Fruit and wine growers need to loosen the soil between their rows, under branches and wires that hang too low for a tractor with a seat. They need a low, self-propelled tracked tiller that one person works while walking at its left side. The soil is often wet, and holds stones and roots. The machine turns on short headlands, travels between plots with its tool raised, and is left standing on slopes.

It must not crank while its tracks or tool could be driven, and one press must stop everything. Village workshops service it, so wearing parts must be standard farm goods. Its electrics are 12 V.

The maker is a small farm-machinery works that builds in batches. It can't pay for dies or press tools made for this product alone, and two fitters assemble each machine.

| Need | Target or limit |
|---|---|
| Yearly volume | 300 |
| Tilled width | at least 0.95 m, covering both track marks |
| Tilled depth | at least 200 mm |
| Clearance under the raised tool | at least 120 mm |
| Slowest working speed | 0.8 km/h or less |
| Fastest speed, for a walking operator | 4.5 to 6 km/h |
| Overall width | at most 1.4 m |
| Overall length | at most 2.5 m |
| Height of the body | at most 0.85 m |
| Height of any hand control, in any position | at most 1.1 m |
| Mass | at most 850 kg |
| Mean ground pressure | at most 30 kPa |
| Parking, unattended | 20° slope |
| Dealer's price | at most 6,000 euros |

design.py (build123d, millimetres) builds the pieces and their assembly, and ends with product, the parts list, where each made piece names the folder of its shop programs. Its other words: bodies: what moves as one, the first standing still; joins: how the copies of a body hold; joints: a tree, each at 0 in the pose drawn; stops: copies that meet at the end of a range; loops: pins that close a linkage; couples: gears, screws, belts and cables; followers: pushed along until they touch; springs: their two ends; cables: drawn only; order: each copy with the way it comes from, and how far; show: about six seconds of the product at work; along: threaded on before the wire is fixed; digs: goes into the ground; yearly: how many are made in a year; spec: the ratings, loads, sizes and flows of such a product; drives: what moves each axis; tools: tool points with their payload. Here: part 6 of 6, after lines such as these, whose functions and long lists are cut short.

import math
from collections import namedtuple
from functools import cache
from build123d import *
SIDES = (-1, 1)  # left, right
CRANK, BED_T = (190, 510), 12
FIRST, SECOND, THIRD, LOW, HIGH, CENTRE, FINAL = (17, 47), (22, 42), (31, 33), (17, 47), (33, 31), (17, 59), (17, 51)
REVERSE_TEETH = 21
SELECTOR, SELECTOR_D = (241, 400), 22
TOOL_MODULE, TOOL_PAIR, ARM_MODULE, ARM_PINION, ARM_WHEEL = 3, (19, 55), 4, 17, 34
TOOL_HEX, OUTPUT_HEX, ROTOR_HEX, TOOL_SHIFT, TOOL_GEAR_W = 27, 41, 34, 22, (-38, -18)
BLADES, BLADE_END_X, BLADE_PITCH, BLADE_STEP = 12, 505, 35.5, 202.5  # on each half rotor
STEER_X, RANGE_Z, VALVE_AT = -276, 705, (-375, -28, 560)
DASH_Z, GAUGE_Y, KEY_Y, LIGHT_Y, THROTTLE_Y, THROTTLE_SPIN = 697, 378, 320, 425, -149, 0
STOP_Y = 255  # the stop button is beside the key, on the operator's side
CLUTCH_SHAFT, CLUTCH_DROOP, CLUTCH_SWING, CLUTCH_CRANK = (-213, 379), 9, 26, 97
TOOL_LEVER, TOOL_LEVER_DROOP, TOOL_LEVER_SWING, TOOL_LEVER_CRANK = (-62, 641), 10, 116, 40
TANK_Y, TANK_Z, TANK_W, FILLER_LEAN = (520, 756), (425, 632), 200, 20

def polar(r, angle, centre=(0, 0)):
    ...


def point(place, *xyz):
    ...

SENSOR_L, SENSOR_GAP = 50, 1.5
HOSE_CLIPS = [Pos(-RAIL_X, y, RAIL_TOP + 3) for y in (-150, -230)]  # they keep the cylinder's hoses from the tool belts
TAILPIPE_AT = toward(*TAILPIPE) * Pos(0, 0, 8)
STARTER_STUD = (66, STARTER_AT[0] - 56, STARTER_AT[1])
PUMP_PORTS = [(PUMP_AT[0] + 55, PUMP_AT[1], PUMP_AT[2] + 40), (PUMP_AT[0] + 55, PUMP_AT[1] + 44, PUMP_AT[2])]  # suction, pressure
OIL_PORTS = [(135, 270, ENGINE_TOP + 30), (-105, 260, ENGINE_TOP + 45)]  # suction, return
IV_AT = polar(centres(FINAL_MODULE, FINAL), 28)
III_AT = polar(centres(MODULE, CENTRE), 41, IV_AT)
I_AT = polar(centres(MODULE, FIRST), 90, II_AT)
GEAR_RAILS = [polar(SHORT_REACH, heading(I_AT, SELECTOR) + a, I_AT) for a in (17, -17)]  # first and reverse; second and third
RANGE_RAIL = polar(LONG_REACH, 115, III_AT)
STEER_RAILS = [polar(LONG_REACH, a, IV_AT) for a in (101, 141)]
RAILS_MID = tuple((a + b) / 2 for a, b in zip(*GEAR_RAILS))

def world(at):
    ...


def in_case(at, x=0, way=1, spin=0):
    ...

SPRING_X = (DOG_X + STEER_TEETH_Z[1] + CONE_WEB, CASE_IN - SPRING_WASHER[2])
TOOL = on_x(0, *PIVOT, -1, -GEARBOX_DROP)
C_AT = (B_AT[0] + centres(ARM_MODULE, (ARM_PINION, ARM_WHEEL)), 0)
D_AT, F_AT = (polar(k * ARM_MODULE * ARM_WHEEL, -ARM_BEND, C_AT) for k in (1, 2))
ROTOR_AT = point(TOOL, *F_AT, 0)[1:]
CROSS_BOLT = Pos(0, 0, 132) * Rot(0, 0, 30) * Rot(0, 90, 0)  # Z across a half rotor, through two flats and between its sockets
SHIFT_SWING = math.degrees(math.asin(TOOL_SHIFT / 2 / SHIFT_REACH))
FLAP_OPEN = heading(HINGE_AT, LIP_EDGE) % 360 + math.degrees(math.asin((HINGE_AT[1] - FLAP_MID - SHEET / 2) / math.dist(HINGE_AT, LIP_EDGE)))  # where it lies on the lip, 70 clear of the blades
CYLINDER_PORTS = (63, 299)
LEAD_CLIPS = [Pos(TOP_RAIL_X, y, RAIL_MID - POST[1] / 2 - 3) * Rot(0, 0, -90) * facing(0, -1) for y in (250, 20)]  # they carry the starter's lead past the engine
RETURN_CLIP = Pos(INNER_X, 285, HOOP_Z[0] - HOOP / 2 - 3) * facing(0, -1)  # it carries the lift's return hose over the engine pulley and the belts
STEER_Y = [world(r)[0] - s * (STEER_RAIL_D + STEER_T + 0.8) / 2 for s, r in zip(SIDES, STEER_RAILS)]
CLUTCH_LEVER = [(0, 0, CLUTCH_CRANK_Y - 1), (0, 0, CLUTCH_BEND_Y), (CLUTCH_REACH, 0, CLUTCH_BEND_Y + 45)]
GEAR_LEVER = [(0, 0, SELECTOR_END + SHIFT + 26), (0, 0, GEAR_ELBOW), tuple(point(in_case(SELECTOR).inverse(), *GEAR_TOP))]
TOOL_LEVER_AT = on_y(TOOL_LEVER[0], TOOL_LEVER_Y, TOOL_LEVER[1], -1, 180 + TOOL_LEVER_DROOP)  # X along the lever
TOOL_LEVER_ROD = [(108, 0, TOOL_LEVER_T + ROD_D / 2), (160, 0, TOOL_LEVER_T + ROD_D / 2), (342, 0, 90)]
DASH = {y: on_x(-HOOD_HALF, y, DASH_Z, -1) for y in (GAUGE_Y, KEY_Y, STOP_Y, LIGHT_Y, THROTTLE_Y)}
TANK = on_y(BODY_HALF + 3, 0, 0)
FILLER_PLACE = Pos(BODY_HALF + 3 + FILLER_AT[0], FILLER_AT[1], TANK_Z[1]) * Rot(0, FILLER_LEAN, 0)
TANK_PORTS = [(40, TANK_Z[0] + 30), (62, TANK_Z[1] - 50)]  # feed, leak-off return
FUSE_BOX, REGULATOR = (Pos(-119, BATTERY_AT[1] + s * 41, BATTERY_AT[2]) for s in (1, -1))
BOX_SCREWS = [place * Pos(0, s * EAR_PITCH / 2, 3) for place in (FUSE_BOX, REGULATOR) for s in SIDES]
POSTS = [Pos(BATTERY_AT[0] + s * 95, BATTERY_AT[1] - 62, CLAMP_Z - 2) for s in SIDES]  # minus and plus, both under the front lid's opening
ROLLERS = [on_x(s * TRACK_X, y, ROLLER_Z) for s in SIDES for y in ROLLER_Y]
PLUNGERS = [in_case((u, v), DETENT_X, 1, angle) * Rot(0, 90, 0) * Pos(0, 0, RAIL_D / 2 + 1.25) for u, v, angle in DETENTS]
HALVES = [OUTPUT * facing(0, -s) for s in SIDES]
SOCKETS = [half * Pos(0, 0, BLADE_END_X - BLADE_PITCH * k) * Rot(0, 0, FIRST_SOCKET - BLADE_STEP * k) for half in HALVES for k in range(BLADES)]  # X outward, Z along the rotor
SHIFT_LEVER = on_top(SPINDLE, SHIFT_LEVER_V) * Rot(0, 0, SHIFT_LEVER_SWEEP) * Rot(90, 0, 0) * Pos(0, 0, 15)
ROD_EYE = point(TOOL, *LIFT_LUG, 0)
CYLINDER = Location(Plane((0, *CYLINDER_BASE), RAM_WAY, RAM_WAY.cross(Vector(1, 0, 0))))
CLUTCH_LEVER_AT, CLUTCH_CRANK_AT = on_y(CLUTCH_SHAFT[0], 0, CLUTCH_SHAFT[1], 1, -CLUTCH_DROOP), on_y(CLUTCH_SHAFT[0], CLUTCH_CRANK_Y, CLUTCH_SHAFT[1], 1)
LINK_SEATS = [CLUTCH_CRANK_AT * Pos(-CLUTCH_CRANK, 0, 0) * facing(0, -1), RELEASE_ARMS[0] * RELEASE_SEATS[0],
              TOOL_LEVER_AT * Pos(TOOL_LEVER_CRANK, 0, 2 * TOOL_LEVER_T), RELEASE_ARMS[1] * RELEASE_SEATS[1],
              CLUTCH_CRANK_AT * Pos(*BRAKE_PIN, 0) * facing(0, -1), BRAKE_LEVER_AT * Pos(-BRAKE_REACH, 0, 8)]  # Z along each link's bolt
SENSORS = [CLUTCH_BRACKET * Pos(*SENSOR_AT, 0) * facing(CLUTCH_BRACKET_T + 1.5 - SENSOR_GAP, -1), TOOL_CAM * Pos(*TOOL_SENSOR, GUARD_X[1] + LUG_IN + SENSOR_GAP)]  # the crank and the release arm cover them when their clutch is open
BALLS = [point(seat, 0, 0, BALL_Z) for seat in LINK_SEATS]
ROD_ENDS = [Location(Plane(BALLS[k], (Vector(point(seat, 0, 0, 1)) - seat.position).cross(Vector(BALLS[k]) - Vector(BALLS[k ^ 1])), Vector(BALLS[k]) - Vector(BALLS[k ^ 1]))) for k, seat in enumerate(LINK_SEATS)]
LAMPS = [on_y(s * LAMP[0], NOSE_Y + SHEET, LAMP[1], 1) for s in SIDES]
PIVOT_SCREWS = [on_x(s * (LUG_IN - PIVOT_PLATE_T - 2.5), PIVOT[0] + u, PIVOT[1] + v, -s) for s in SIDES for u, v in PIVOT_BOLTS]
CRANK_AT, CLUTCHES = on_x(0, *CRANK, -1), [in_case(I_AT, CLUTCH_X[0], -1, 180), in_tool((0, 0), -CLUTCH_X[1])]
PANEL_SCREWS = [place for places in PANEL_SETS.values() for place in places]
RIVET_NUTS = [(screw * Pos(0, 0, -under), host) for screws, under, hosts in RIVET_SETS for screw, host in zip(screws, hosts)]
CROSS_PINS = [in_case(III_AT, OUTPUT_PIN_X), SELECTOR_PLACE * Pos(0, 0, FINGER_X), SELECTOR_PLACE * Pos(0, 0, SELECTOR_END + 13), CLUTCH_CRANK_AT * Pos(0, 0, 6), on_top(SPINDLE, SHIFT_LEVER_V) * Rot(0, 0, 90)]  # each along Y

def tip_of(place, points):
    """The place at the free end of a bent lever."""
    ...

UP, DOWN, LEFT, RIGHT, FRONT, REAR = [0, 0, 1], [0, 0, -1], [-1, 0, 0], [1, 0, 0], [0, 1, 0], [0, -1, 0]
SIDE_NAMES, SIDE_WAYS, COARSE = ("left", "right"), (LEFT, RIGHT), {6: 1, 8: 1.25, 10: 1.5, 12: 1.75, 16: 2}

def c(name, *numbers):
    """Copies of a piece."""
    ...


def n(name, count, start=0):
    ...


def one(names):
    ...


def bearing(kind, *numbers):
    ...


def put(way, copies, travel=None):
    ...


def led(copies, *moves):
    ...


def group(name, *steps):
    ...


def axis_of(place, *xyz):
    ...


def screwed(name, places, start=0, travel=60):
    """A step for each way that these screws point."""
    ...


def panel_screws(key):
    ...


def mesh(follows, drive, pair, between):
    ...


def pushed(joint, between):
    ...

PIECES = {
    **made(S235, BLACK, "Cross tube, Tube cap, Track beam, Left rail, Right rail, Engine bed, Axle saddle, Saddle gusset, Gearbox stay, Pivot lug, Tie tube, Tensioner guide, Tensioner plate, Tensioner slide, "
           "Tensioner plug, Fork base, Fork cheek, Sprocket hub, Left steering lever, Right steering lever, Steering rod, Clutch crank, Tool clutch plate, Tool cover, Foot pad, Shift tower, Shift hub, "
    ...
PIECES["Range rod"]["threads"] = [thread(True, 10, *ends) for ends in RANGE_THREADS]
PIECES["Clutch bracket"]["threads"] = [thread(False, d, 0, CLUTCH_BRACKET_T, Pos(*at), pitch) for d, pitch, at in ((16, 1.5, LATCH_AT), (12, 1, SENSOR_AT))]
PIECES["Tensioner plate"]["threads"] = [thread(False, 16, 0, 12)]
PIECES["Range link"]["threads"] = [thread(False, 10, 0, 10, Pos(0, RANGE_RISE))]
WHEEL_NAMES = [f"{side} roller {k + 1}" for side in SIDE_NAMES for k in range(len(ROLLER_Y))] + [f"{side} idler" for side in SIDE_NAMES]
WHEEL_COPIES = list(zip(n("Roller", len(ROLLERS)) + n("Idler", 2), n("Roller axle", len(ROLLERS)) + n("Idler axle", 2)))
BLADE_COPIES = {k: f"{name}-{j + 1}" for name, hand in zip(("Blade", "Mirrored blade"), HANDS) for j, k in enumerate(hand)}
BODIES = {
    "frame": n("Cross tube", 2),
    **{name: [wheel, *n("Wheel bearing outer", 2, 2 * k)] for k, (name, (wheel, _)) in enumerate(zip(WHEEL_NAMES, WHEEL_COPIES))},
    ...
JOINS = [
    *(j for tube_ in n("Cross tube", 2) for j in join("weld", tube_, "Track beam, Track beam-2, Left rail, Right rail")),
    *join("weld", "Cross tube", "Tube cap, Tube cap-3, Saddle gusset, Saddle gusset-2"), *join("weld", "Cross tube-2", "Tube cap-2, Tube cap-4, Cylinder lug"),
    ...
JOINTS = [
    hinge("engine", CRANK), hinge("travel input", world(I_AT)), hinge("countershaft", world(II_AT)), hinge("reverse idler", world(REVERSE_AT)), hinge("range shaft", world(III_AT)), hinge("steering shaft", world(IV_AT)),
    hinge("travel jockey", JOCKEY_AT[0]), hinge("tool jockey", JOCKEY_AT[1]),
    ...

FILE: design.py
COUPLES = [
    {"follows": "travel input", "drive": "engine", "between": one("Travel clutch, Engine pulley"), "belt": "Travel belt-1"},
    *({"follows": f"{name.lower()} jockey", "drive": "engine", "between": one(f"Jockey pulley-{k}, Engine pulley"), "belt": f"{name} belt-1", "crossed": True} for k, name in enumerate(("Travel", "Tool"), 1)),
    mesh("countershaft", "travel input", FIRST, "First wheel, First pinion"), mesh("reverse idler", "countershaft", (SECOND[1], REVERSE_TEETH), "Reverse idler, Reverse wheel"),
    mesh("range shaft", "countershaft", HIGH, "Range cluster, Third wheel"), mesh("steering shaft", "range shaft", CENTRE, "Centre wheel, Output pinion"),
    *(mesh(f"{side} track", "steering shaft", FINAL, f"Bull gear-{k}, Steering pinion-{k}") for k, side in enumerate(SIDE_NAMES, 1)),
    *({"follows": name, "drive": f"{name.split()[0]} track", "between": [wheel, f"Sprocket-{k}"], "belt": f"Track-{k}"} for name, (wheel, _) in zip(WHEEL_NAMES, WHEEL_COPIES) for k in [1 + name.startswith("right")]),
    {"follows": "tool input", "drive": "engine", "between": one("Tool clutch, Engine pulley"), "belt": "Tool belt-1"},
    mesh("tool layshaft", "tool input", TOOL_PAIR, "Tool wheel, Tool pinion"), mesh("upper idler gear", "tool layshaft", (ARM_PINION, ARM_WHEEL), "Arm idler, Arm driver"),
    mesh("lower idler gear", "upper idler gear", (1, 1), "Arm idler-2, Arm idler"), mesh("rotor", "lower idler gear", (1, 1), "Output wheel, Arm idler-2"),
    {"follows": "tool pinion", "drive": "tool gear", "ratio": TOOL_SHIFT / 2 / SHIFT_SWING, "between": one("Tool pinion, Shift pin")},
]

FOLLOWERS = [
    pushed("first rail", "Gear rail, Selector finger"), pushed("second rail", "Gear rail-2, Selector finger"),
    pushed("first pinion", "First pinion, First fork"), pushed("speed cluster", "Speed cluster, Short fork"), pushed("range cluster", "Range cluster, Long fork"),
    *(pushed(f"{side} dog", f"Steering pinion-{k}, Steering fork-{k}") for k, side in enumerate(SIDE_NAMES, 1)),
    *({"joint": f"detent {k}", "between": [f"Detent ball-{k}", rail], "toward": -1} for k, rail in enumerate(one("Gear rail, Gear rail-2, Range rail"), 1)),
    {"joint": "latch", "between": one("Latch pin, Clutch crank"), "toward": -1},
]

STOPS = [{"joint": joint, "at": at, "between": one(between)} for joint, at, between in (
    ("flap", round(FLAP_OPEN, 1), "Flap, Tiller hood"), ("main clutch", 0, "Clutch lever, Clutch stop"), ("main clutch", CLUTCH_SWING, "Clutch lever, Clutch stop-2"),
    ("tool clutch", 0, "Tool clutch plate, Lever stop"), ("tool clutch", TOOL_LEVER_SWING, "Tool clutch plate, Lever stop"))]


def wheel_steps(k):
    wheel, axle = WHEEL_COPIES[k]
    return group(WHEEL_NAMES[k], put(None, [wheel]), put(LEFT, [axle], 150), *(step for j, way in enumerate(SIDE_WAYS, 2 * k + 1) for step in (put(way, bearing("Wheel", j), 40), put(way, c("Dirt shield", j), 20))))


def tensioner_steps(k):
    return [group(f"tensioner {k}", put(None, f"Tensioner slide-{k}"), put(FRONT, f"Tensioner plug-{k}", 30), put(REAR, f"Fork base-{k}", 30), put(REAR, n("Fork cheek", 2, 2 * k - 2), 30),
                  wheel_steps(7 + k), put(REAR, [f"@{WHEEL_NAMES[7 + k]}"], 120), put(LEFT, c("Wheel bolt", 15 + 2 * k), 40), put(RIGHT, c("Wheel bolt", 16 + 2 * k), 40)), put(REAR, [f"@tensioner {k}"], 330),
            group(f"adjuster {k}", put(None, f"Tensioner bolt-{k}"), put(REAR, f"Tensioner nut-{k}", 50)), led([f"@adjuster {k}"], (0, 43, 0), (0, 0, 80))]


def half_case_steps(k):
    """A half of the travel gearbox with its axle, bull gear and bearings."""
    out, inward = SIDE_WAYS[k - 1], SIDE_WAYS[2 - k]
    return [put(None, f"{SIDE_NAMES[k - 1].title()} case"),
            group(f"axle {k}", put(None, f"Axle housing-{k}"), put(inward, bearing("Axle", 2 * k - 1), 30), put(out, f"Half axle-{k}", 320), put(out, bearing("Axle", 2 * k), 90), put(out, f"Axle seal-{k}", 70)),
            put(out, [f"@axle {k}"], 100), put(out, n("Housing screw", 4, 4 * k - 4), 300), put(inward, bearing("Case", *((1, 2), (3, 4, 5))[k - 1]), 120),
            group(f"brake ring {k}", put(None, f"Brake ring-{k}"), put(out, bearing("Steering", k), 30)), put(inward, [f"@brake ring {k}"], 120), *(put(inward, c(name, k), 110) for name in ("Spring seat", "Dog spring", "Brake cone")),
            put(inward, f"Bull gear-{k}", 110), put(inward, c("End washer", 2 * k - 1), 60), put(inward, c("End bolt", 2 * k - 1), 70)]


def into_fork(name, rail, shaft):
    return put([0, *(Vector(*rail) - Vector(*shaft)).normalized()][:3], [name], 80)


def rail_steps(name, rail, forks, at, shaft, collars=()):
    return [group(name, put(None, rail), put(RIGHT, forks, 200), *(put(way, c("Rail collar", k), 90) for way, k in zip(SIDE_WAYS, collars))), into_fork(f"@{name}", at, shaft)]


def into_arm(copies, at):
    """Down the central case from its flange."""
    return led(copies, axis_of(TOOL, C_AT[0] - 8 - at[0], 3 - at[1], 0), axis_of(TOOL, -140, 0, 0))


def arm_idler_steps(k, at):
    return [group(f"idler gear {k}", put(None, f"Arm idler-{k}"), put(LEFT, bearing("Tool", 2 * k + 3), 30), put(RIGHT, f"Idler sleeve-{k}", 50), put(RIGHT, bearing("Tool", 2 * k + 4), 30),
                  put(LEFT, f"Idler collar-{k}", 30), put(RIGHT, f"Idler spacer-{k}", 30)),
            into_arm([f"@idler gear {k}"], at), put(LEFT, f"Idler pin-{k}", 120), put(RIGHT, f"End washer-{5 + k}", 40), put(RIGHT, f"End bolt-{5 + k}", 50)]


def half_rotor_steps(k):
    blades, out, bolt = range(BLADES * (k - 1), BLADES * k), SIDE_WAYS[k - 1], HALVES[k - 1] * CROSS_BOLT
    return [group(f"half rotor {k}", put(None, f"Rotor tube-{k}"), put(SIDE_WAYS[2 - k], f"Rotor hub-{k}", 90), *(put(axis_of(SOCKETS[j], 1, 0, 0), c("Blade socket", j + 1), 70) for j in blades),
                  *(step for j in blades for step in (put(axis_of(SOCKETS[j], 1, 0, 0), [BLADE_COPIES[j]], 200), put(SIDE_WAYS[2 - k], c("Blade bolt", j + 1), 36), put(out, c("Blade nut", j + 1), 20)))),
            put(out, [f"@half rotor {k}"], 100), put(axis_of(bolt), f"Cross bolt-{k}", 200), put(axis_of(bolt, 0, 0, -1), f"Cross nut-{k}", 200)]


def link_steps(name, k, *way_out):
    return [group(name, put(None, f"{name.capitalize()}"), *(put(axis_of(ROD_ENDS[j - 1]), copies, 30) for j in (k, k + 1) for copies in (c("Jam nut", j), c("Rod end", j) + c("Rod end ball", j)))),
            *(put(axis_of(LINK_SEATS[j - 1]), c("Link nut", j), 20) for j in (k, k + 1)), led([f"@{name}"], *way_out), *(put(axis_of(LINK_SEATS[j - 1]), c("Link screw", j), 25) for j in (k, k + 1))]


def pin_way(k):
    return axis_of(CROSS_PINS[k], 0, 1, 0)


TOOL_UP, TOOL_REAR = axis_of(TOOL, 0, 1, 0), axis_of(TOOL, 1, 0, 0)
CHASSIS_STEPS = [
    put(None, n("Cross tube", 2)), put(DOWN, n("Track beam", 2), 100), put(LEFT, n("Tube cap", 2), 40), put(RIGHT, n("Tube cap", 2, 2), 40), put(UP, "Left rail, Right rail", 100), put(UP, "Engine bed, Foot pad, Foot pad-2", 50),
    put(FRONT, n("Axle saddle", 2), 50), put(DOWN, n("Saddle gusset", 2), 200), put(FRONT, n("Gearbox stay", 2), 50), put(UP, n("Pivot lug", 2), 100), put(UP, "Tie tube", 100), put(DOWN, "Cylinder lug", 200),
    put(UP, n("Tensioner guide", 2), 300), put(UP, n("Tensioner plate", 2), 300), put(UP, "Jockey bracket, Stop seat", 50),
    put(LEFT, "Jockey pulley-2, Jockey stub-2", 50), put(RIGHT, "Jockey spacer-2", 60), led("Draw bolt-2", (0, 0, -45), (100, 0, 0)), put(RIGHT, "Jockey bolt-2", 70), put(UP, "Draw nut-2", 50),
    *(step for k in range(len(ROLLERS)) for step in (wheel_steps(k), put(DOWN, [f"@{WHEEL_NAMES[k]}"], 130))),
    put(LEFT, c("Wheel bolt", *range(1, 17, 2)), 40), put(RIGHT, c("Wheel bolt", *range(2, 17, 2)), 40), *tensioner_steps(1), *tensioner_steps(2),
    put(UP, n("Rivet nut", 2, len(RIVET_NUTS) - 2), 20), put(UP, n("Loom clip", 2, 1), 20), *panel_screws("hoses"),
    put(UP, "Lift stop", 60), put(RIGHT, "Stop pin", 80), put(FRONT, "Stop clip", 40)]

TRAVEL_STEPS = [
    *half_case_steps(1), group("carrier", put(None, "Input carrier"), put(RIGHT, bearing("Input", 1), 40)), put(LEFT, ["@carrier"], 40), put(LEFT, n("Carrier bolt", 3), 50),
    group("reverse", put(None, "Reverse idler"), *(put(way, c("Needle bearing", k), 30) for k, way in enumerate(SIDE_WAYS, 1))), put(RIGHT, ["@reverse"], 110), put(RIGHT, "Reverse pin", 130), put(RIGHT, "Gate pin", 100), put(RIGHT, n("Case dowel", 2), 30),
    group("steering", put(None, "Steering shaft"), put(RIGHT, "Centre wheel", 130), put(LEFT, "Steering pinion", 110), put(RIGHT, "Steering pinion-2", 110),
          *(step for k in (1, 2) for step in rail_steps(f"steering rail {k}", f"Steering rail-{k}", f"Steering fork-{k}", STEER_RAILS[k - 1], IV_AT))), put(RIGHT, ["@steering"], 330),
    put(RIGHT, "Countershaft", 200), *(put(RIGHT, name, 250) for name in ("Reverse wheel", "First wheel")),
    group("range shaft", put(None, "Range shaft"), put(LEFT, "Output pinion", 240), put(pin_way(0), "Pinion pin", 40)), put(RIGHT, ["@range shaft"], 350),
    *(put(RIGHT, name, 200) for name in ("Second wheel", "Low pinion")), put(RIGHT, "Input shaft", 320),
    group("first gear", put(None, "First pinion"), *rail_steps("first rail", "Gear rail", "First fork", GEAR_RAILS[0], I_AT, (1, 2)),
          group("selector", put(None, "Selector shaft"), put(LEFT, "Selector finger", 120), put(pin_way(1), "Finger pin", 40)), into_fork("@selector", SELECTOR, RAILS_MID)), put(RIGHT, ["@first gear"], 300),
    group("speeds", put(None, "Speed cluster"), *rail_steps("second rail", "Gear rail-2", "Short fork", GEAR_RAILS[1], I_AT, (3, 4))), put(RIGHT, ["@speeds"], 300),
    group("ranges", put(None, "Range cluster"), *rail_steps("range rail", "Range rail", "Long fork", RANGE_RAIL, III_AT, (5, 6))), put(RIGHT, ["@ranges"], 300), put(RIGHT, "Third wheel", 150),
    group("right half", *half_case_steps(2)), put(RIGHT, ["@right half"], 200), put(RIGHT, n("Case screw", 12), 150), put(RIGHT, n("Case plug seal", 2), 40), put(RIGHT, n("Case plug", 2) + c("Case breather"), 40),
    put(LEFT, n("Steering seal", 2) + n("Rail cap", 3) + one("Selector seal, Brake seal"), 190), put(RIGHT, n("Steering seal", 2, 2) + n("Rail cap", 2, 3) + one("Selector seal-2, Rail seal"), 60),
    *(put(axis_of(place), c("Detent", k) + c("Detent ball", k), 20) for k, place in enumerate(PLUNGERS, 1)),
    put(LEFT, "Input sleeve", 100), put(LEFT, "Input seal", 70), put(FRONT, "Input key, Brake key", 30),
    *(step for k, way in enumerate(SIDE_WAYS, 1) for step in (group(f"sprocket {k}", put(None, f"Sprocket hub-{k}"), put(way, f"Sprocket-{k}", 50)), put(way, [f"@sprocket {k}"], 70),
                                                              put(way, c("End washer", 2 * k), 20), put(way, c("End bolt", 2 * k), 40)))]
TOOL_STEPS = [
    put(None, "Tool case"), put(TOOL_REAR, "Tool pinion", 220), put(TOOL_REAR, "Tool wheel", 160), put(TOOL_REAR, "Arm driver", 120), put(LEFT, "Tool layshaft", 160), put(LEFT, "Tool shaft", 160),
    *(step for k, (way, trunnion) in enumerate(zip(SIDE_WAYS, ("Left trunnion", "Right trunnion")), 1) for step in (
        put(way, bearing("Tool", k), 90), put(way, trunnion, 220), put(way, bearing("Tool", 2 + k), 60), put(way, f"Bearing cap-{k}", 60), put(way, n("Cap bolt", 8, 8 * k - 8), 180))),
    put(LEFT, "Tool sleeve", 80), put(LEFT, "Tool seal", 70), put(TOOL_REAR, "Tool key", 30),
    group("cover", put(None, "Tool cover"), put(TOOL_UP, "Shift tower", 30), group("spindle", put(None, "Shift crank"), put(TOOL_UP, "Shift spindle", 30), put(TOOL_UP, "Shift pin", 50)),
          put([-v for v in TOOL_UP], ["@spindle"], 90), put(TOOL_UP, "Disc spring", 40), group("shift lever", put(None, "Shift hub"), put(LEFT, "Tool gear lever", 30), put(axis_of(SHIFT_LEVER), "Tool gear grip", 80)),
          put(TOOL_UP, ["@shift lever"], 40), put(pin_way(4), "Hub pin", 40)),
    led(["@cover"], axis_of(TOOL, 0, 23, 0), axis_of(TOOL, 24, 0, 0), axis_of(TOOL, 0, 90, 0)), put(TOOL_UP, n("Cover bolt", 4), 25), put(TOOL_UP, "Oil plug seal", 20), put(TOOL_UP, "Breather, Oil plug", 20),
    group("central case", put(None, "Arm rim"), put(LEFT, "Arm plate", 30), put(RIGHT, "Arm plate-2", 30), put([-v for v in TOOL_REAR], "Arm flange", 30), put(DOWN, "Share lug", 60),
          into_arm("Output wheel", F_AT), put(LEFT, "Output shaft", 230), *arm_idler_steps(2, D_AT), *arm_idler_steps(1, C_AT),
          *(step for k, way in enumerate(SIDE_WAYS, 1) for step in (put(way, c("Oil plug seal", k + 1), 20), put(way, c("Oil plug", k + 1), 20), put(way, c("Bearing shim", k), 130), put(way, c("Taper cone", k) + c("Taper cup", k), 130),
                                                                     put(way, f"Output cap-{k}", 130), put(way, n("Output cap screw", 6, 6 * k - 6), 30), put(way, f"Rotor seal-{k}", 100)))),
    put(TOOL_REAR, n("Flange dowel", 2), 30), put(TOOL_REAR, ["@central case"], 100), put(TOOL_REAR, n("Flange bolt", 3), 300), led(n("Flange bolt", 2, 3), axis_of(TOOL, 35, 0, 0), axis_of(TOOL, 0, -150, 0)),
    *(step for k, way in enumerate(SIDE_WAYS, 1) for step in (group(f"pivot {k}", put(None, f"Pivot plate-{k}"), put(way, f"Pivot bush-{k}", 30)), put(way, [f"@pivot {k}"], 150)))]
BODY_STEPS = [
    put(None, "Left sill, Right sill"), put(FRONT, "Left nose post, Right nose post", 50), put(FRONT, "Nose bar", 50), put(UP, "Brow bar", 50), put(REAR, "Left mid post, Right mid post", 50), put(UP, "Tank post", 50),
    put(UP, "Side rail", 150), put(REAR, "Right rear post", 50), put(UP, n("Top rail", 2), 50), put(REAR, "Rear bow", 50), put(FRONT, "Left rear post", 50), put(DOWN, n("Body foot", 4), 50),
    put(LEFT, "Upper hoop, Lower hoop", 300), put(UP, "Inner rail", 150), put(REAR, "Console post", 50), put(LEFT, "Valve plate", 50), put(LEFT, "Battery tray", 40), put(RIGHT, "Jockey plate", 40), put(DOWN, n("Steering bracket", 2), 120),
    put(DOWN, "Clutch bracket", 60), put(FRONT, n("Clutch stop", 2), 70), put(REAR, "Lever stop", 30), *screwed("Rivet nut", [place for place, _ in RIVET_NUTS[:-2]], travel=20),
    put(DOWN, n("Loom clip", 3, 3), 20), *panel_screws("lead"), *panel_screws("return")]
ORDER = [
    *CHASSIS_STEPS,
    group("travel gearbox", *TRAVEL_STEPS), put(FRONT, ["@travel gearbox"], 400), put(FRONT, n("U-bolt", 4), 150), put(REAR, n("U-bolt nut", 8), 25), put(LEFT, "Stay bolt", 40), put(RIGHT, "Stay bolt-2", 40),
    put(LEFT, "Brake band, Brake drum, Brake lever", 80), put(LEFT, n("Brake screw", 2), 80), put(LEFT, "Drum washer", 20), put(LEFT, "Drum bolt", 30),
    {"put": n("Track", 2), "in_place": "wound"},  # endless: levered over sprocket and idler while the take-up is slack
    put(UP, "Engine, Crankshaft", 400), put(LEFT, c("Engine nut", 1, 2), 60), put(RIGHT, c("Engine nut", 3, 4), 60),
    *(step for k in range(1, 5) for step in (group(f"engine bolt {k}", put(None, f"Engine bolt-{k}"), put(UP, f"Engine washer-{k}", 60)), led([f"@engine bolt {k}"], (0, 0, -48.5), (0, -70 if k % 2 == 0 else -1, 0), (0, 0, -300)))),
    put(axis_of(CRANK_AT, 1, 0, 0), "Pulley key", 30), put(LEFT, "Engine pulley", 130), put(LEFT, "End washer-5", 70), put(LEFT, "End bolt-5", 80),
    put(LEFT, "Silencer", 200), put(LEFT, n("Unit screw", 2), 400), led("Starter motor", (-34, 0, 0), (0, -140, 0), (450, 0, 0)), put(RIGHT, n("Unit screw", 2, 4), 150),
    put(UP, "Oil tank", 150), put(UP, n("Unit screw", 4, 8), 150),
    put(RIGHT, "Air cleaner", 400), led(n("Unit screw", 2, 2), (30, 0, 0), (0, -120, 0), (400, 0, 0)), led("Oil pump", (10, 0, 0), (0, 150, 0), (0, 0, 500)), led(n("Unit screw", 2, 6), (30, 0, 0), (0, 150, 0), (0, 0, 500)),
    group("tool drive", *TOOL_STEPS), put(REAR, ["@tool drive"], 300), put(RIGHT, n("Pivot washer", 3), 20), put(LEFT, n("Pivot washer", 3, 3), 20), *screwed("Pivot bolt", PIVOT_SCREWS, travel=40),
    put(DOWN, "Cylinder barrel, Cylinder rod", 200), put(RIGHT, n("Cylinder pin", 2), 80), put(DOWN, n("Cylinder keeper", 2), 200),
    put(LEFT, "Travel clutch, Travel release arm, Travel cam plate", 100), put(LEFT, "Travel clutch washer", 30), put(LEFT, "Travel clutch bolt", 40),
    put(LEFT, "Cam screw", 100), put(LEFT, "Tool clutch, Tool release arm, Tool cam plate", 130), put(LEFT, "Tool clutch washer", 30), put(LEFT, "Tool clutch bolt", 40),
    put(RIGHT, "Start switch-2", 50), put(RIGHT, "Start switch nut-2", 30),
    put(RIGHT, "Range link", 30), put(RIGHT, "Range bolt", 30),
    group("body frame", *BODY_STEPS), put(UP, ["@body frame"], 500),
    *(led(n(name, 2, 2 * k), (0, 0, 22), (0, y, 0), (s * 400, 0, 0)) for k, (s, y) in enumerate(((-1, 40), (1, 40), (-1, 5), (1, 60))) for name in ("Foot washer", "Foot bolt")),
    {"put": n("Travel belt", 3) + n("Tool belt", 3), "in_place": "wound"},  # endless: slipped over the pulleys while the jockeys are slack
    led("Jockey pulley, Jockey stub", (0, 0, 110), (150, 0, 0), (0, 0, 200)), put(LEFT, "Jockey spacer", 40), put(UP, "Draw bolt", 400), put(LEFT, "Jockey bolt", 300), led("Draw nut", (0, 0, -50), (-300, 0, 0)),
    *(step for k in (1, 2) for step in (group(f"steering lever {k}", put(None, f"{SIDE_NAMES[k - 1].title()} steering lever"), put(UP, f"Steering rod-{k}", 30)),
                                        led([f"@steering lever {k}"], (0, 0, 15), (-15, 0, 0), (0, 0, 500)), led(n("Steering washer", 2, 2 * k - 2), (-25, 0, 10), (-200, 0, 0)),
                                        led(f"Steering screw-{k}", (0, (-40, 26)[k - 1], 0), (0, 0, (10, 1)[k - 1]), (-300, 0, 0)))),
    led("Steering dowel", (0, -29, 0), (-300, 0, 0)), led("Steering dowel-2", (0, 29, 0), (-300, 0, 0)),
    {**put(LEFT, "Gear lever", 400), "turn": {"at": [0, *world(SELECTOR)], "axis": RIGHT, "angle": 110}}, put(pin_way(2), "Gear lever pin", 30),
    led("Clutch crank", (0, 0, -50), (30, 0, 0), (0, 0, -100)), put(FRONT, "Clutch lever", 100), put(DOWN, "Crank pin", 100), put(axis_of(tip_of(CLUTCH_LEVER_AT, CLUTCH_LEVER)), "Clutch grip", 80),
    *link_steps("travel link", 1, (10, 0, 0), (0, 0, 80), (0, 200, 0)), *link_steps("brake link", 5, (-150, 0, 0)),
    put(FRONT, "Latch body, Latch pin, Start switch", 60), put(FRONT, "Start switch nut", 40),
    led("Lift valve, Valve lever", (30, 0, 0), (0, 0, 300)), put(RIGHT, n("Valve screw", 2), 30),
    put(RIGHT, "Hopper stay", 100), put(RIGHT, n("Hopper stay bolt", 2), 120), led("Hopper stay nut", (-16, 0, 0), (0, 150, 0), (0, 0, -400)), led("Hopper stay nut-2", (-120, 0, 0), (0, 0, 200)),
    group("fuel tank", put(None, "Tank shell"), put(FRONT, "Tank front", 20), put(REAR, "Tank rear", 20), put(REAR, n("Tank port", 2), 20), put(LEFT, "Tank back", 20), put(UP, "Filler neck", 20), put(axis_of(FILLER_PLACE), "Filler cap", 30)),
    put(RIGHT, ["@fuel tank"], 100), put(RIGHT, n("Tank bolt", 4), 120), *(led(n("Tank nut", 2, 2 * k), (-14, 0, 0), (0, y, 0), (-40, 0, 0), (0, 0, 300)) for k, y in enumerate((120, -130))),
    put(UP, "Battery", 300), put(UP, "Minus terminal, Plus terminal, Fuse box, Regulator", 300), put(UP, n("Panel screw", 4, PANEL_SCREWS.index(BOX_SCREWS[0])), 300),
    put(UP, "Battery clamp", 100), put(UP, n("Clamp rod", 2), 260), put(UP, n("Clamp nut", 2), 60), led(n("Clamp nut", 2, 2), (0, 0, -12), (0, -70, 0), (0, 0, -40), (0, 30, 0), (600, 0, 0)),
    put(LEFT, "Front skirt, Rear skirt", 300), *panel_screws("skirts"), put(LEFT, n("Skirt bolt", 4), 30),
    group("guard", put(None, "Guard side"), put(RIGHT, "Guard rim", 30)), put(LEFT, ["@guard"], 300), *panel_screws("guard"), put(UP, "Console top", 200), *panel_screws("top"),
    put(REAR, "Rear panel", 150), *panel_screws("rear"), put(axis_of(TAILPIPE_AT), "Tailpipe", 200), put(UP, "Tailpipe screw", 60), put(REAR, "Lever washer", 20),
    group("tool clutch lever", put(None, "Tool clutch plate"), put(REAR, "Tool clutch lever, Link boss", 30), put(axis_of(tip_of(TOOL_LEVER_AT, TOOL_LEVER_ROD)), "Tool clutch grip", 80)), put(REAR, ["@tool clutch lever"], 40),
    put(REAR, "Shoulder screw", 40), led("Shoulder nut", (0, 10, 0), (0, 0, -300)), *link_steps("tool link", 3, (10, 0, 0), (0, 0, 350)),
    put(UP, n("Steering grip", 2), 80), put(UP, "Valve grip", 40), put(axis_of(tip_of(in_case(SELECTOR), GEAR_LEVER)), "Gear grip", 70),
    group("nose", put(None, "Front panel"), put(FRONT, n("Headlamp", 2) + n("Headlamp lens", 2), 60), put(REAR, n("Headlamp nut", 2), 60)), put(FRONT, ["@nose"], 150), *panel_screws("nose"),
    group("hood", put(None, "Hood"), put(LEFT, "Ammeter, Ammeter dial, Key switch, Stop button, Light switch, Throttle, Throttle lever, Rod bush", 60),
          put(RIGHT, "Ammeter nut, Switch nut, Switch nut-2, Light switch nut, Throttle nut", 42), put(RIGHT, "Loom clip", 20), *panel_screws("clip"), put(RIGHT, "Clip nut", 20)),
    put(UP, ["@hood"], 150), *panel_screws("hood"), put(LEFT, "Range rod", 520), put(LEFT, "Knob nut", 40), put(LEFT, "Range knob", 30),
    put(UP, "Front lid, Rear lid", 50), *panel_screws("lids"),
    group("flywheel guard", put(None, "Flywheel cover"), put(LEFT, "Flywheel rim", 30), put(LEFT, n("Flywheel ear", 3), 30)), put(RIGHT, ["@flywheel guard"], 150), *panel_screws("flywheel"),
    group("share", put(None, "Share leg"), put(DOWN, "Share point", 30)), put(DOWN, ["@share"], 100), put(LEFT, n("Share bolt", 2), 60), put(RIGHT, n("Share nut", 2), 30),
    *half_rotor_steps(1), *half_rotor_steps(2), group("tiller hood", put(None, "Tiller hood"), put(DOWN, n("Tiller cheek", 2) + n("Tiller rib", 2), 100), put(UP, "Flap", 30), put(UP, n("Hinge pin", 2) + n("Hinge socket", 2), 30)),
    put([0, *polar(1, 100)], ["@tiller hood"], 400), put(LEFT, n("Rib bolt", 2), 30), put(RIGHT, n("Rib bolt", 2, 2), 30),
]


def cable(d, *points, finish="black rubber", end="frame"):
    """A lead or hose along these points; the last two lie on the body end."""
    ways = [Vector(points[min(k + 1, len(points) - 1)]) - Vector(points[max(k - 1, 0)]) for k in range(len(points))]
    return {"d": d, "finish": finish, "through": [[end if k >= len(points) - 2 else "frame", list(p), list(way.normalized())] for k, (p, way) in enumerate(zip(points, ways))]}


def through_clip(screw, way=1):
    return [point(screw, way * x, 20, 9) for x in (-30, 0, 30)]


def back_of(y, depth):
    return point(DASH[y], 0, 0, -depth)


SOLENOID, INJECTION_PUMP = (-125, CRANK[0] - 130, CRANK[1] + 45), [(160, y, CRANK[1]) for y in (60, 20)]  # the pump's feed and leak-off
VALVE_PORTS = [(VALVE_AT[0] + 34, VALVE_AT[1] + y, VALVE_AT[2] + z) for y in (14, -14) for z in (-88, -48)]  # P, T, A, B
FUEL_FEED, FUEL_RETURN = (point(TANK, *p, 24 - TANK_Y[0]) for p in TANK_PORTS)
LAMP_BACKS, SWITCH_BACKS = [point(place, 0, 0, -44) for place in LAMPS], [point(place, 0, 0, SENSOR_L) for place in SENSORS]
MINUS, PLUS = (point(post, 0, -30, -6) for post in POSTS)
FUSE_TOP = [point(FUSE_BOX, x, y, 70) for y in (14, 0, -14) for x in (-7, 7)]

# Supply: one rail, 12 V negative earth, from the 60 Ah battery, which the engine's 200 W alternator charges through regulator and ammeter. No control board.
# Starter 2.2 kW, 350 A: 35 mm2 from the booted plus terminal, back by the earth strap. The branch to the fuse box has its 40 A fuse in that terminal.
# Fuse box, 15 A: stop button, then key switch; with the button pressed nothing cranks or runs.
# Key's run contact: the fuel solenoid, 2 A, which stops the engine, and with it every drive, when it drops; and the light switch for the two headlamps, 6 A, in twin core.
# Key's start contact: the two start switches in series, then the starter relay's coil, 0.15 A, joined in the fuse box; so it cranks only with both clutches open and the brake on.
# Fuse box, 30 A: starter relay, then the starter's solenoid, 20 A.
CABLES = [
    cable(11, PLUS, (140, 345, 700), *through_clip(LEAD_CLIPS[0], -1), *through_clip(LEAD_CLIPS[1], -1), (190, -75, 640), (185, -110, 470), (140, -100, 385), (60, -80, 385), (35, -40, 390), STARTER_STUD, finish="red rubber"),
    cable(11, MINUS, (-68, 366, 680), (-75, 371, 620), (-78, 371, 580), (-78, 360, 560)),
    cable(5, point(POSTS[1], 0, 0, 8), (95, 420, 730), (-50, 438, 728), (-108, 445, 705), (-112, 500, 650), FUSE_TOP[3], finish="red rubber"),
    cable(6, (160, 270, CRANK[1] + 68), (172, 340, 590), (140, 373, 622), (-30, 373, 640), (-90, 355, 632), (-112, 375, 590), (-119, 395, 565), point(REGULATOR, 0, -20, 34)),
    cable(5, point(REGULATOR, 0, 20, 34), (-119, 466, 560), (-136, 458, 610), (-140, 420, 665), (-170, 385, 690), back_of(GAUGE_Y, 40)),
    cable(5, back_of(GAUGE_Y, 40), (-175, 400, 690), (-130, 470, 665), FUSE_TOP[4]),
    cable(5, FUSE_TOP[5], (-120, 470, 660), (-150, 340, 675), (-180, 270, 690), back_of(STOP_Y, 36)),
    cable(5, back_of(STOP_Y, 36), (-185, 268, 702), (-180, 305, 702), back_of(KEY_Y, 42)),
    cable(4, back_of(KEY_Y, 42), (-165, 345, 685), (-128, 480, 675), FUSE_TOP[2]),
    cable(4, SWITCH_BACKS[0], (-172, 835, 347), (-110, 825, 355), (-84, 775, 380), (-80, 752, 420), (-80, 750, 520), (-80, 750, 640), (-105, 660, 668), (-119, 560, 650), FUSE_TOP[0]),
    cable(4, SWITCH_BACKS[1], (-98, -528, 469), (-98, -480, 475), (-122, -400, 420), (-122, -100, 405), (-122, 300, 405), (-120, 370, 450), (-120, 370, 605), (-108, 480, 625), FUSE_TOP[1]),
    cable(5, FUSE_TOP[2], (-128, 440, 612), (-130, 360, 600), (-130, 360, 450), (-124, 300, 392), (-124, 60, 392), (-80, -30, 385), (30, -62, 400), (100, -58, 395), (105, STARTER_STUD[1] - 23, STARTER_STUD[2])),
    cable(4, back_of(KEY_Y, 42), (-172, 310, 668), (-166, 255, 662), (-142, 190, 632), (-138, 100, 600), SOLENOID),
    cable(4, back_of(KEY_Y, 42), (-170, 345, 705), (-175, 410, 705), back_of(LIGHT_Y, 34)),
    cable(6, back_of(LIGHT_Y, 34), (-208, 432, 684), (-231, 445, 684), (-231, 480, 684), (-200, 640, 680), LAMP_BACKS[0]),
    cable(6, LAMP_BACKS[0], (-120, 715, 680), (120, 715, 680), LAMP_BACKS[1]),
    cable(6, back_of(THROTTLE_Y, 16), (-180, -130, 685), (-165, -20, 635), (-148, 45, 580), SOLENOID),  # throttle cable
    cable(10, FUEL_FEED, (286, 462, 454), (270, 420, 455), (228, 415, 458), (205, 405, 400), (200, 345, 350), (180, 200, 360), (182, 110, 440), (180, 65, 495), INJECTION_PUMP[0]),  # fuel lines
    cable(10, INJECTION_PUMP[1], (185, 30, 545), (200, 120, 655), (205, 300, 665), (198, 380, 640), (200, 412, 598), (240, 420, 582), (298, 438, 582), (308, 470, 582), FUEL_RETURN),
    cable(22, OIL_PORTS[0], (175, 272, 632), (197, 298, 570), (195, 310, 510), PUMP_PORTS[0]),  # hoses, M18 x 1.5
    cable(16, PUMP_PORTS[1], (180, 385, 405), (135, 385, 345), (80, 346, 306), (-140, 342, 306), (-230, 338, 306), (-310, 220, 380), (-300, 20, 465), VALVE_PORTS[0]),
    cable(16, VALVE_PORTS[1], (-320, 35, 535), (-320, 130, 575), (-330, 235, 595), (-305, 285, 600), through_clip(RETURN_CLIP)[1], (-185, 285, 600), (-130, 270, 635), OIL_PORTS[1]),
    cable(14, VALVE_PORTS[2], (-305, -75, 450), (-285, -115, 335), *through_clip(HOSE_CLIPS[0]), (-50, -160, 305), point(CYLINDER, CYLINDER_PORTS[0], 0, 70), point(CYLINDER, CYLINDER_PORTS[0], 0, 40), end="cylinder"),
    cable(14, VALVE_PORTS[3], (-285, -85, 490), (-285, -180, 335), *through_clip(HOSE_CLIPS[1]), (-60, -270, 315), point(CYLINDER, CYLINDER_PORTS[1] - 10, 0, 66), point(CYLINDER, CYLINDER_PORTS[1], 0, 40), end="cylinder"),
]

product = {
    "name": "Tracked orchard machine with rear rotary tiller", "yearly": 300,
    "pieces": PIECES, "bodies": BODIES, "joins": JOINS, "joints": JOINTS, "couples": COUPLES, "followers": FOLLOWERS, "stops": STOPS,
    "loops": [{"between": ["ram", "lift"], "at": ROD_EYE, "axis": RIGHT},
              *({"between": pair, "type": "ball", "at": BALLS[2 * k + 1], "axis": RIGHT} for k, pair in enumerate((["travel link", "travel release"], ["tool link", "tool release"], ["brake link", "brake"]))),
              *({"between": [f"{side} steering", f"{side} steering rail"], "type": "slot", "at": [STEER_X, y, world(at)[1]], "axis": FRONT, "along": UP} for side, y, at in zip(SIDE_NAMES, STEER_Y, STEER_RAILS))],
    "springs": [{"copy": f"Dog spring-{k}", "from": [f"{side} dog", [s * SPRING_X[0], *world(IV_AT)]], "to": ["steering shaft", [s * SPRING_X[1], *world(IV_AT)]]} for k, (s, side) in enumerate(zip(SIDES, SIDE_NAMES), 1)],
    "drives": [{"joint": "engine", "by": one("Engine, Crankshaft"), "rated": 89, "peak": 100, "speed": 13200},
               {"joint": "lift", "by": one("Cylinder barrel, Cylinder rod"), "rated": 2500, "peak": 3500, "speed": 38, "brake": True}],  # at 100 bar and at the relief's 140; the shut spool is the brake
    "tools": [{"on": "Output shaft-1", "at": [0, *ROTOR_AT], "payload_kg": 30}],  # soil that clings to the blades and the hood
    "digs": [*BLADE_COPIES.values(), *one("Share point, Share leg")],
    "cables": CABLES, "order": ORDER,
    "show": [{"move": {"lift valve": 15, "lift": 16, "flap": 188, "throttle": 70}, "seconds": 1},
             {"move": {"lift valve": -15, "lift": -5.5, "engine": 2400}, "seconds": 1.2, "steady": True},
             {"move": {"lift valve": 0, "engine": 8400}, "seconds": 3, "steady": True},
             {"move": {"main clutch": CLUTCH_SWING, "tool clutch": TOOL_LEVER_SWING, "left steering": 12, "right steering": 12, "throttle": 0, "lift": 0}, "seconds": 1}],
    # With the whole weight on it, a track slips at about 650 N m on its sprocket: that, not the engine in first gear, is the most that the travel gears carry.
    "spec": {"grams": 750000, "volts": 12, "loads": [{"joint": f"{side} track", "newton_metres": 650} for side in SIDE_NAMES]},
}
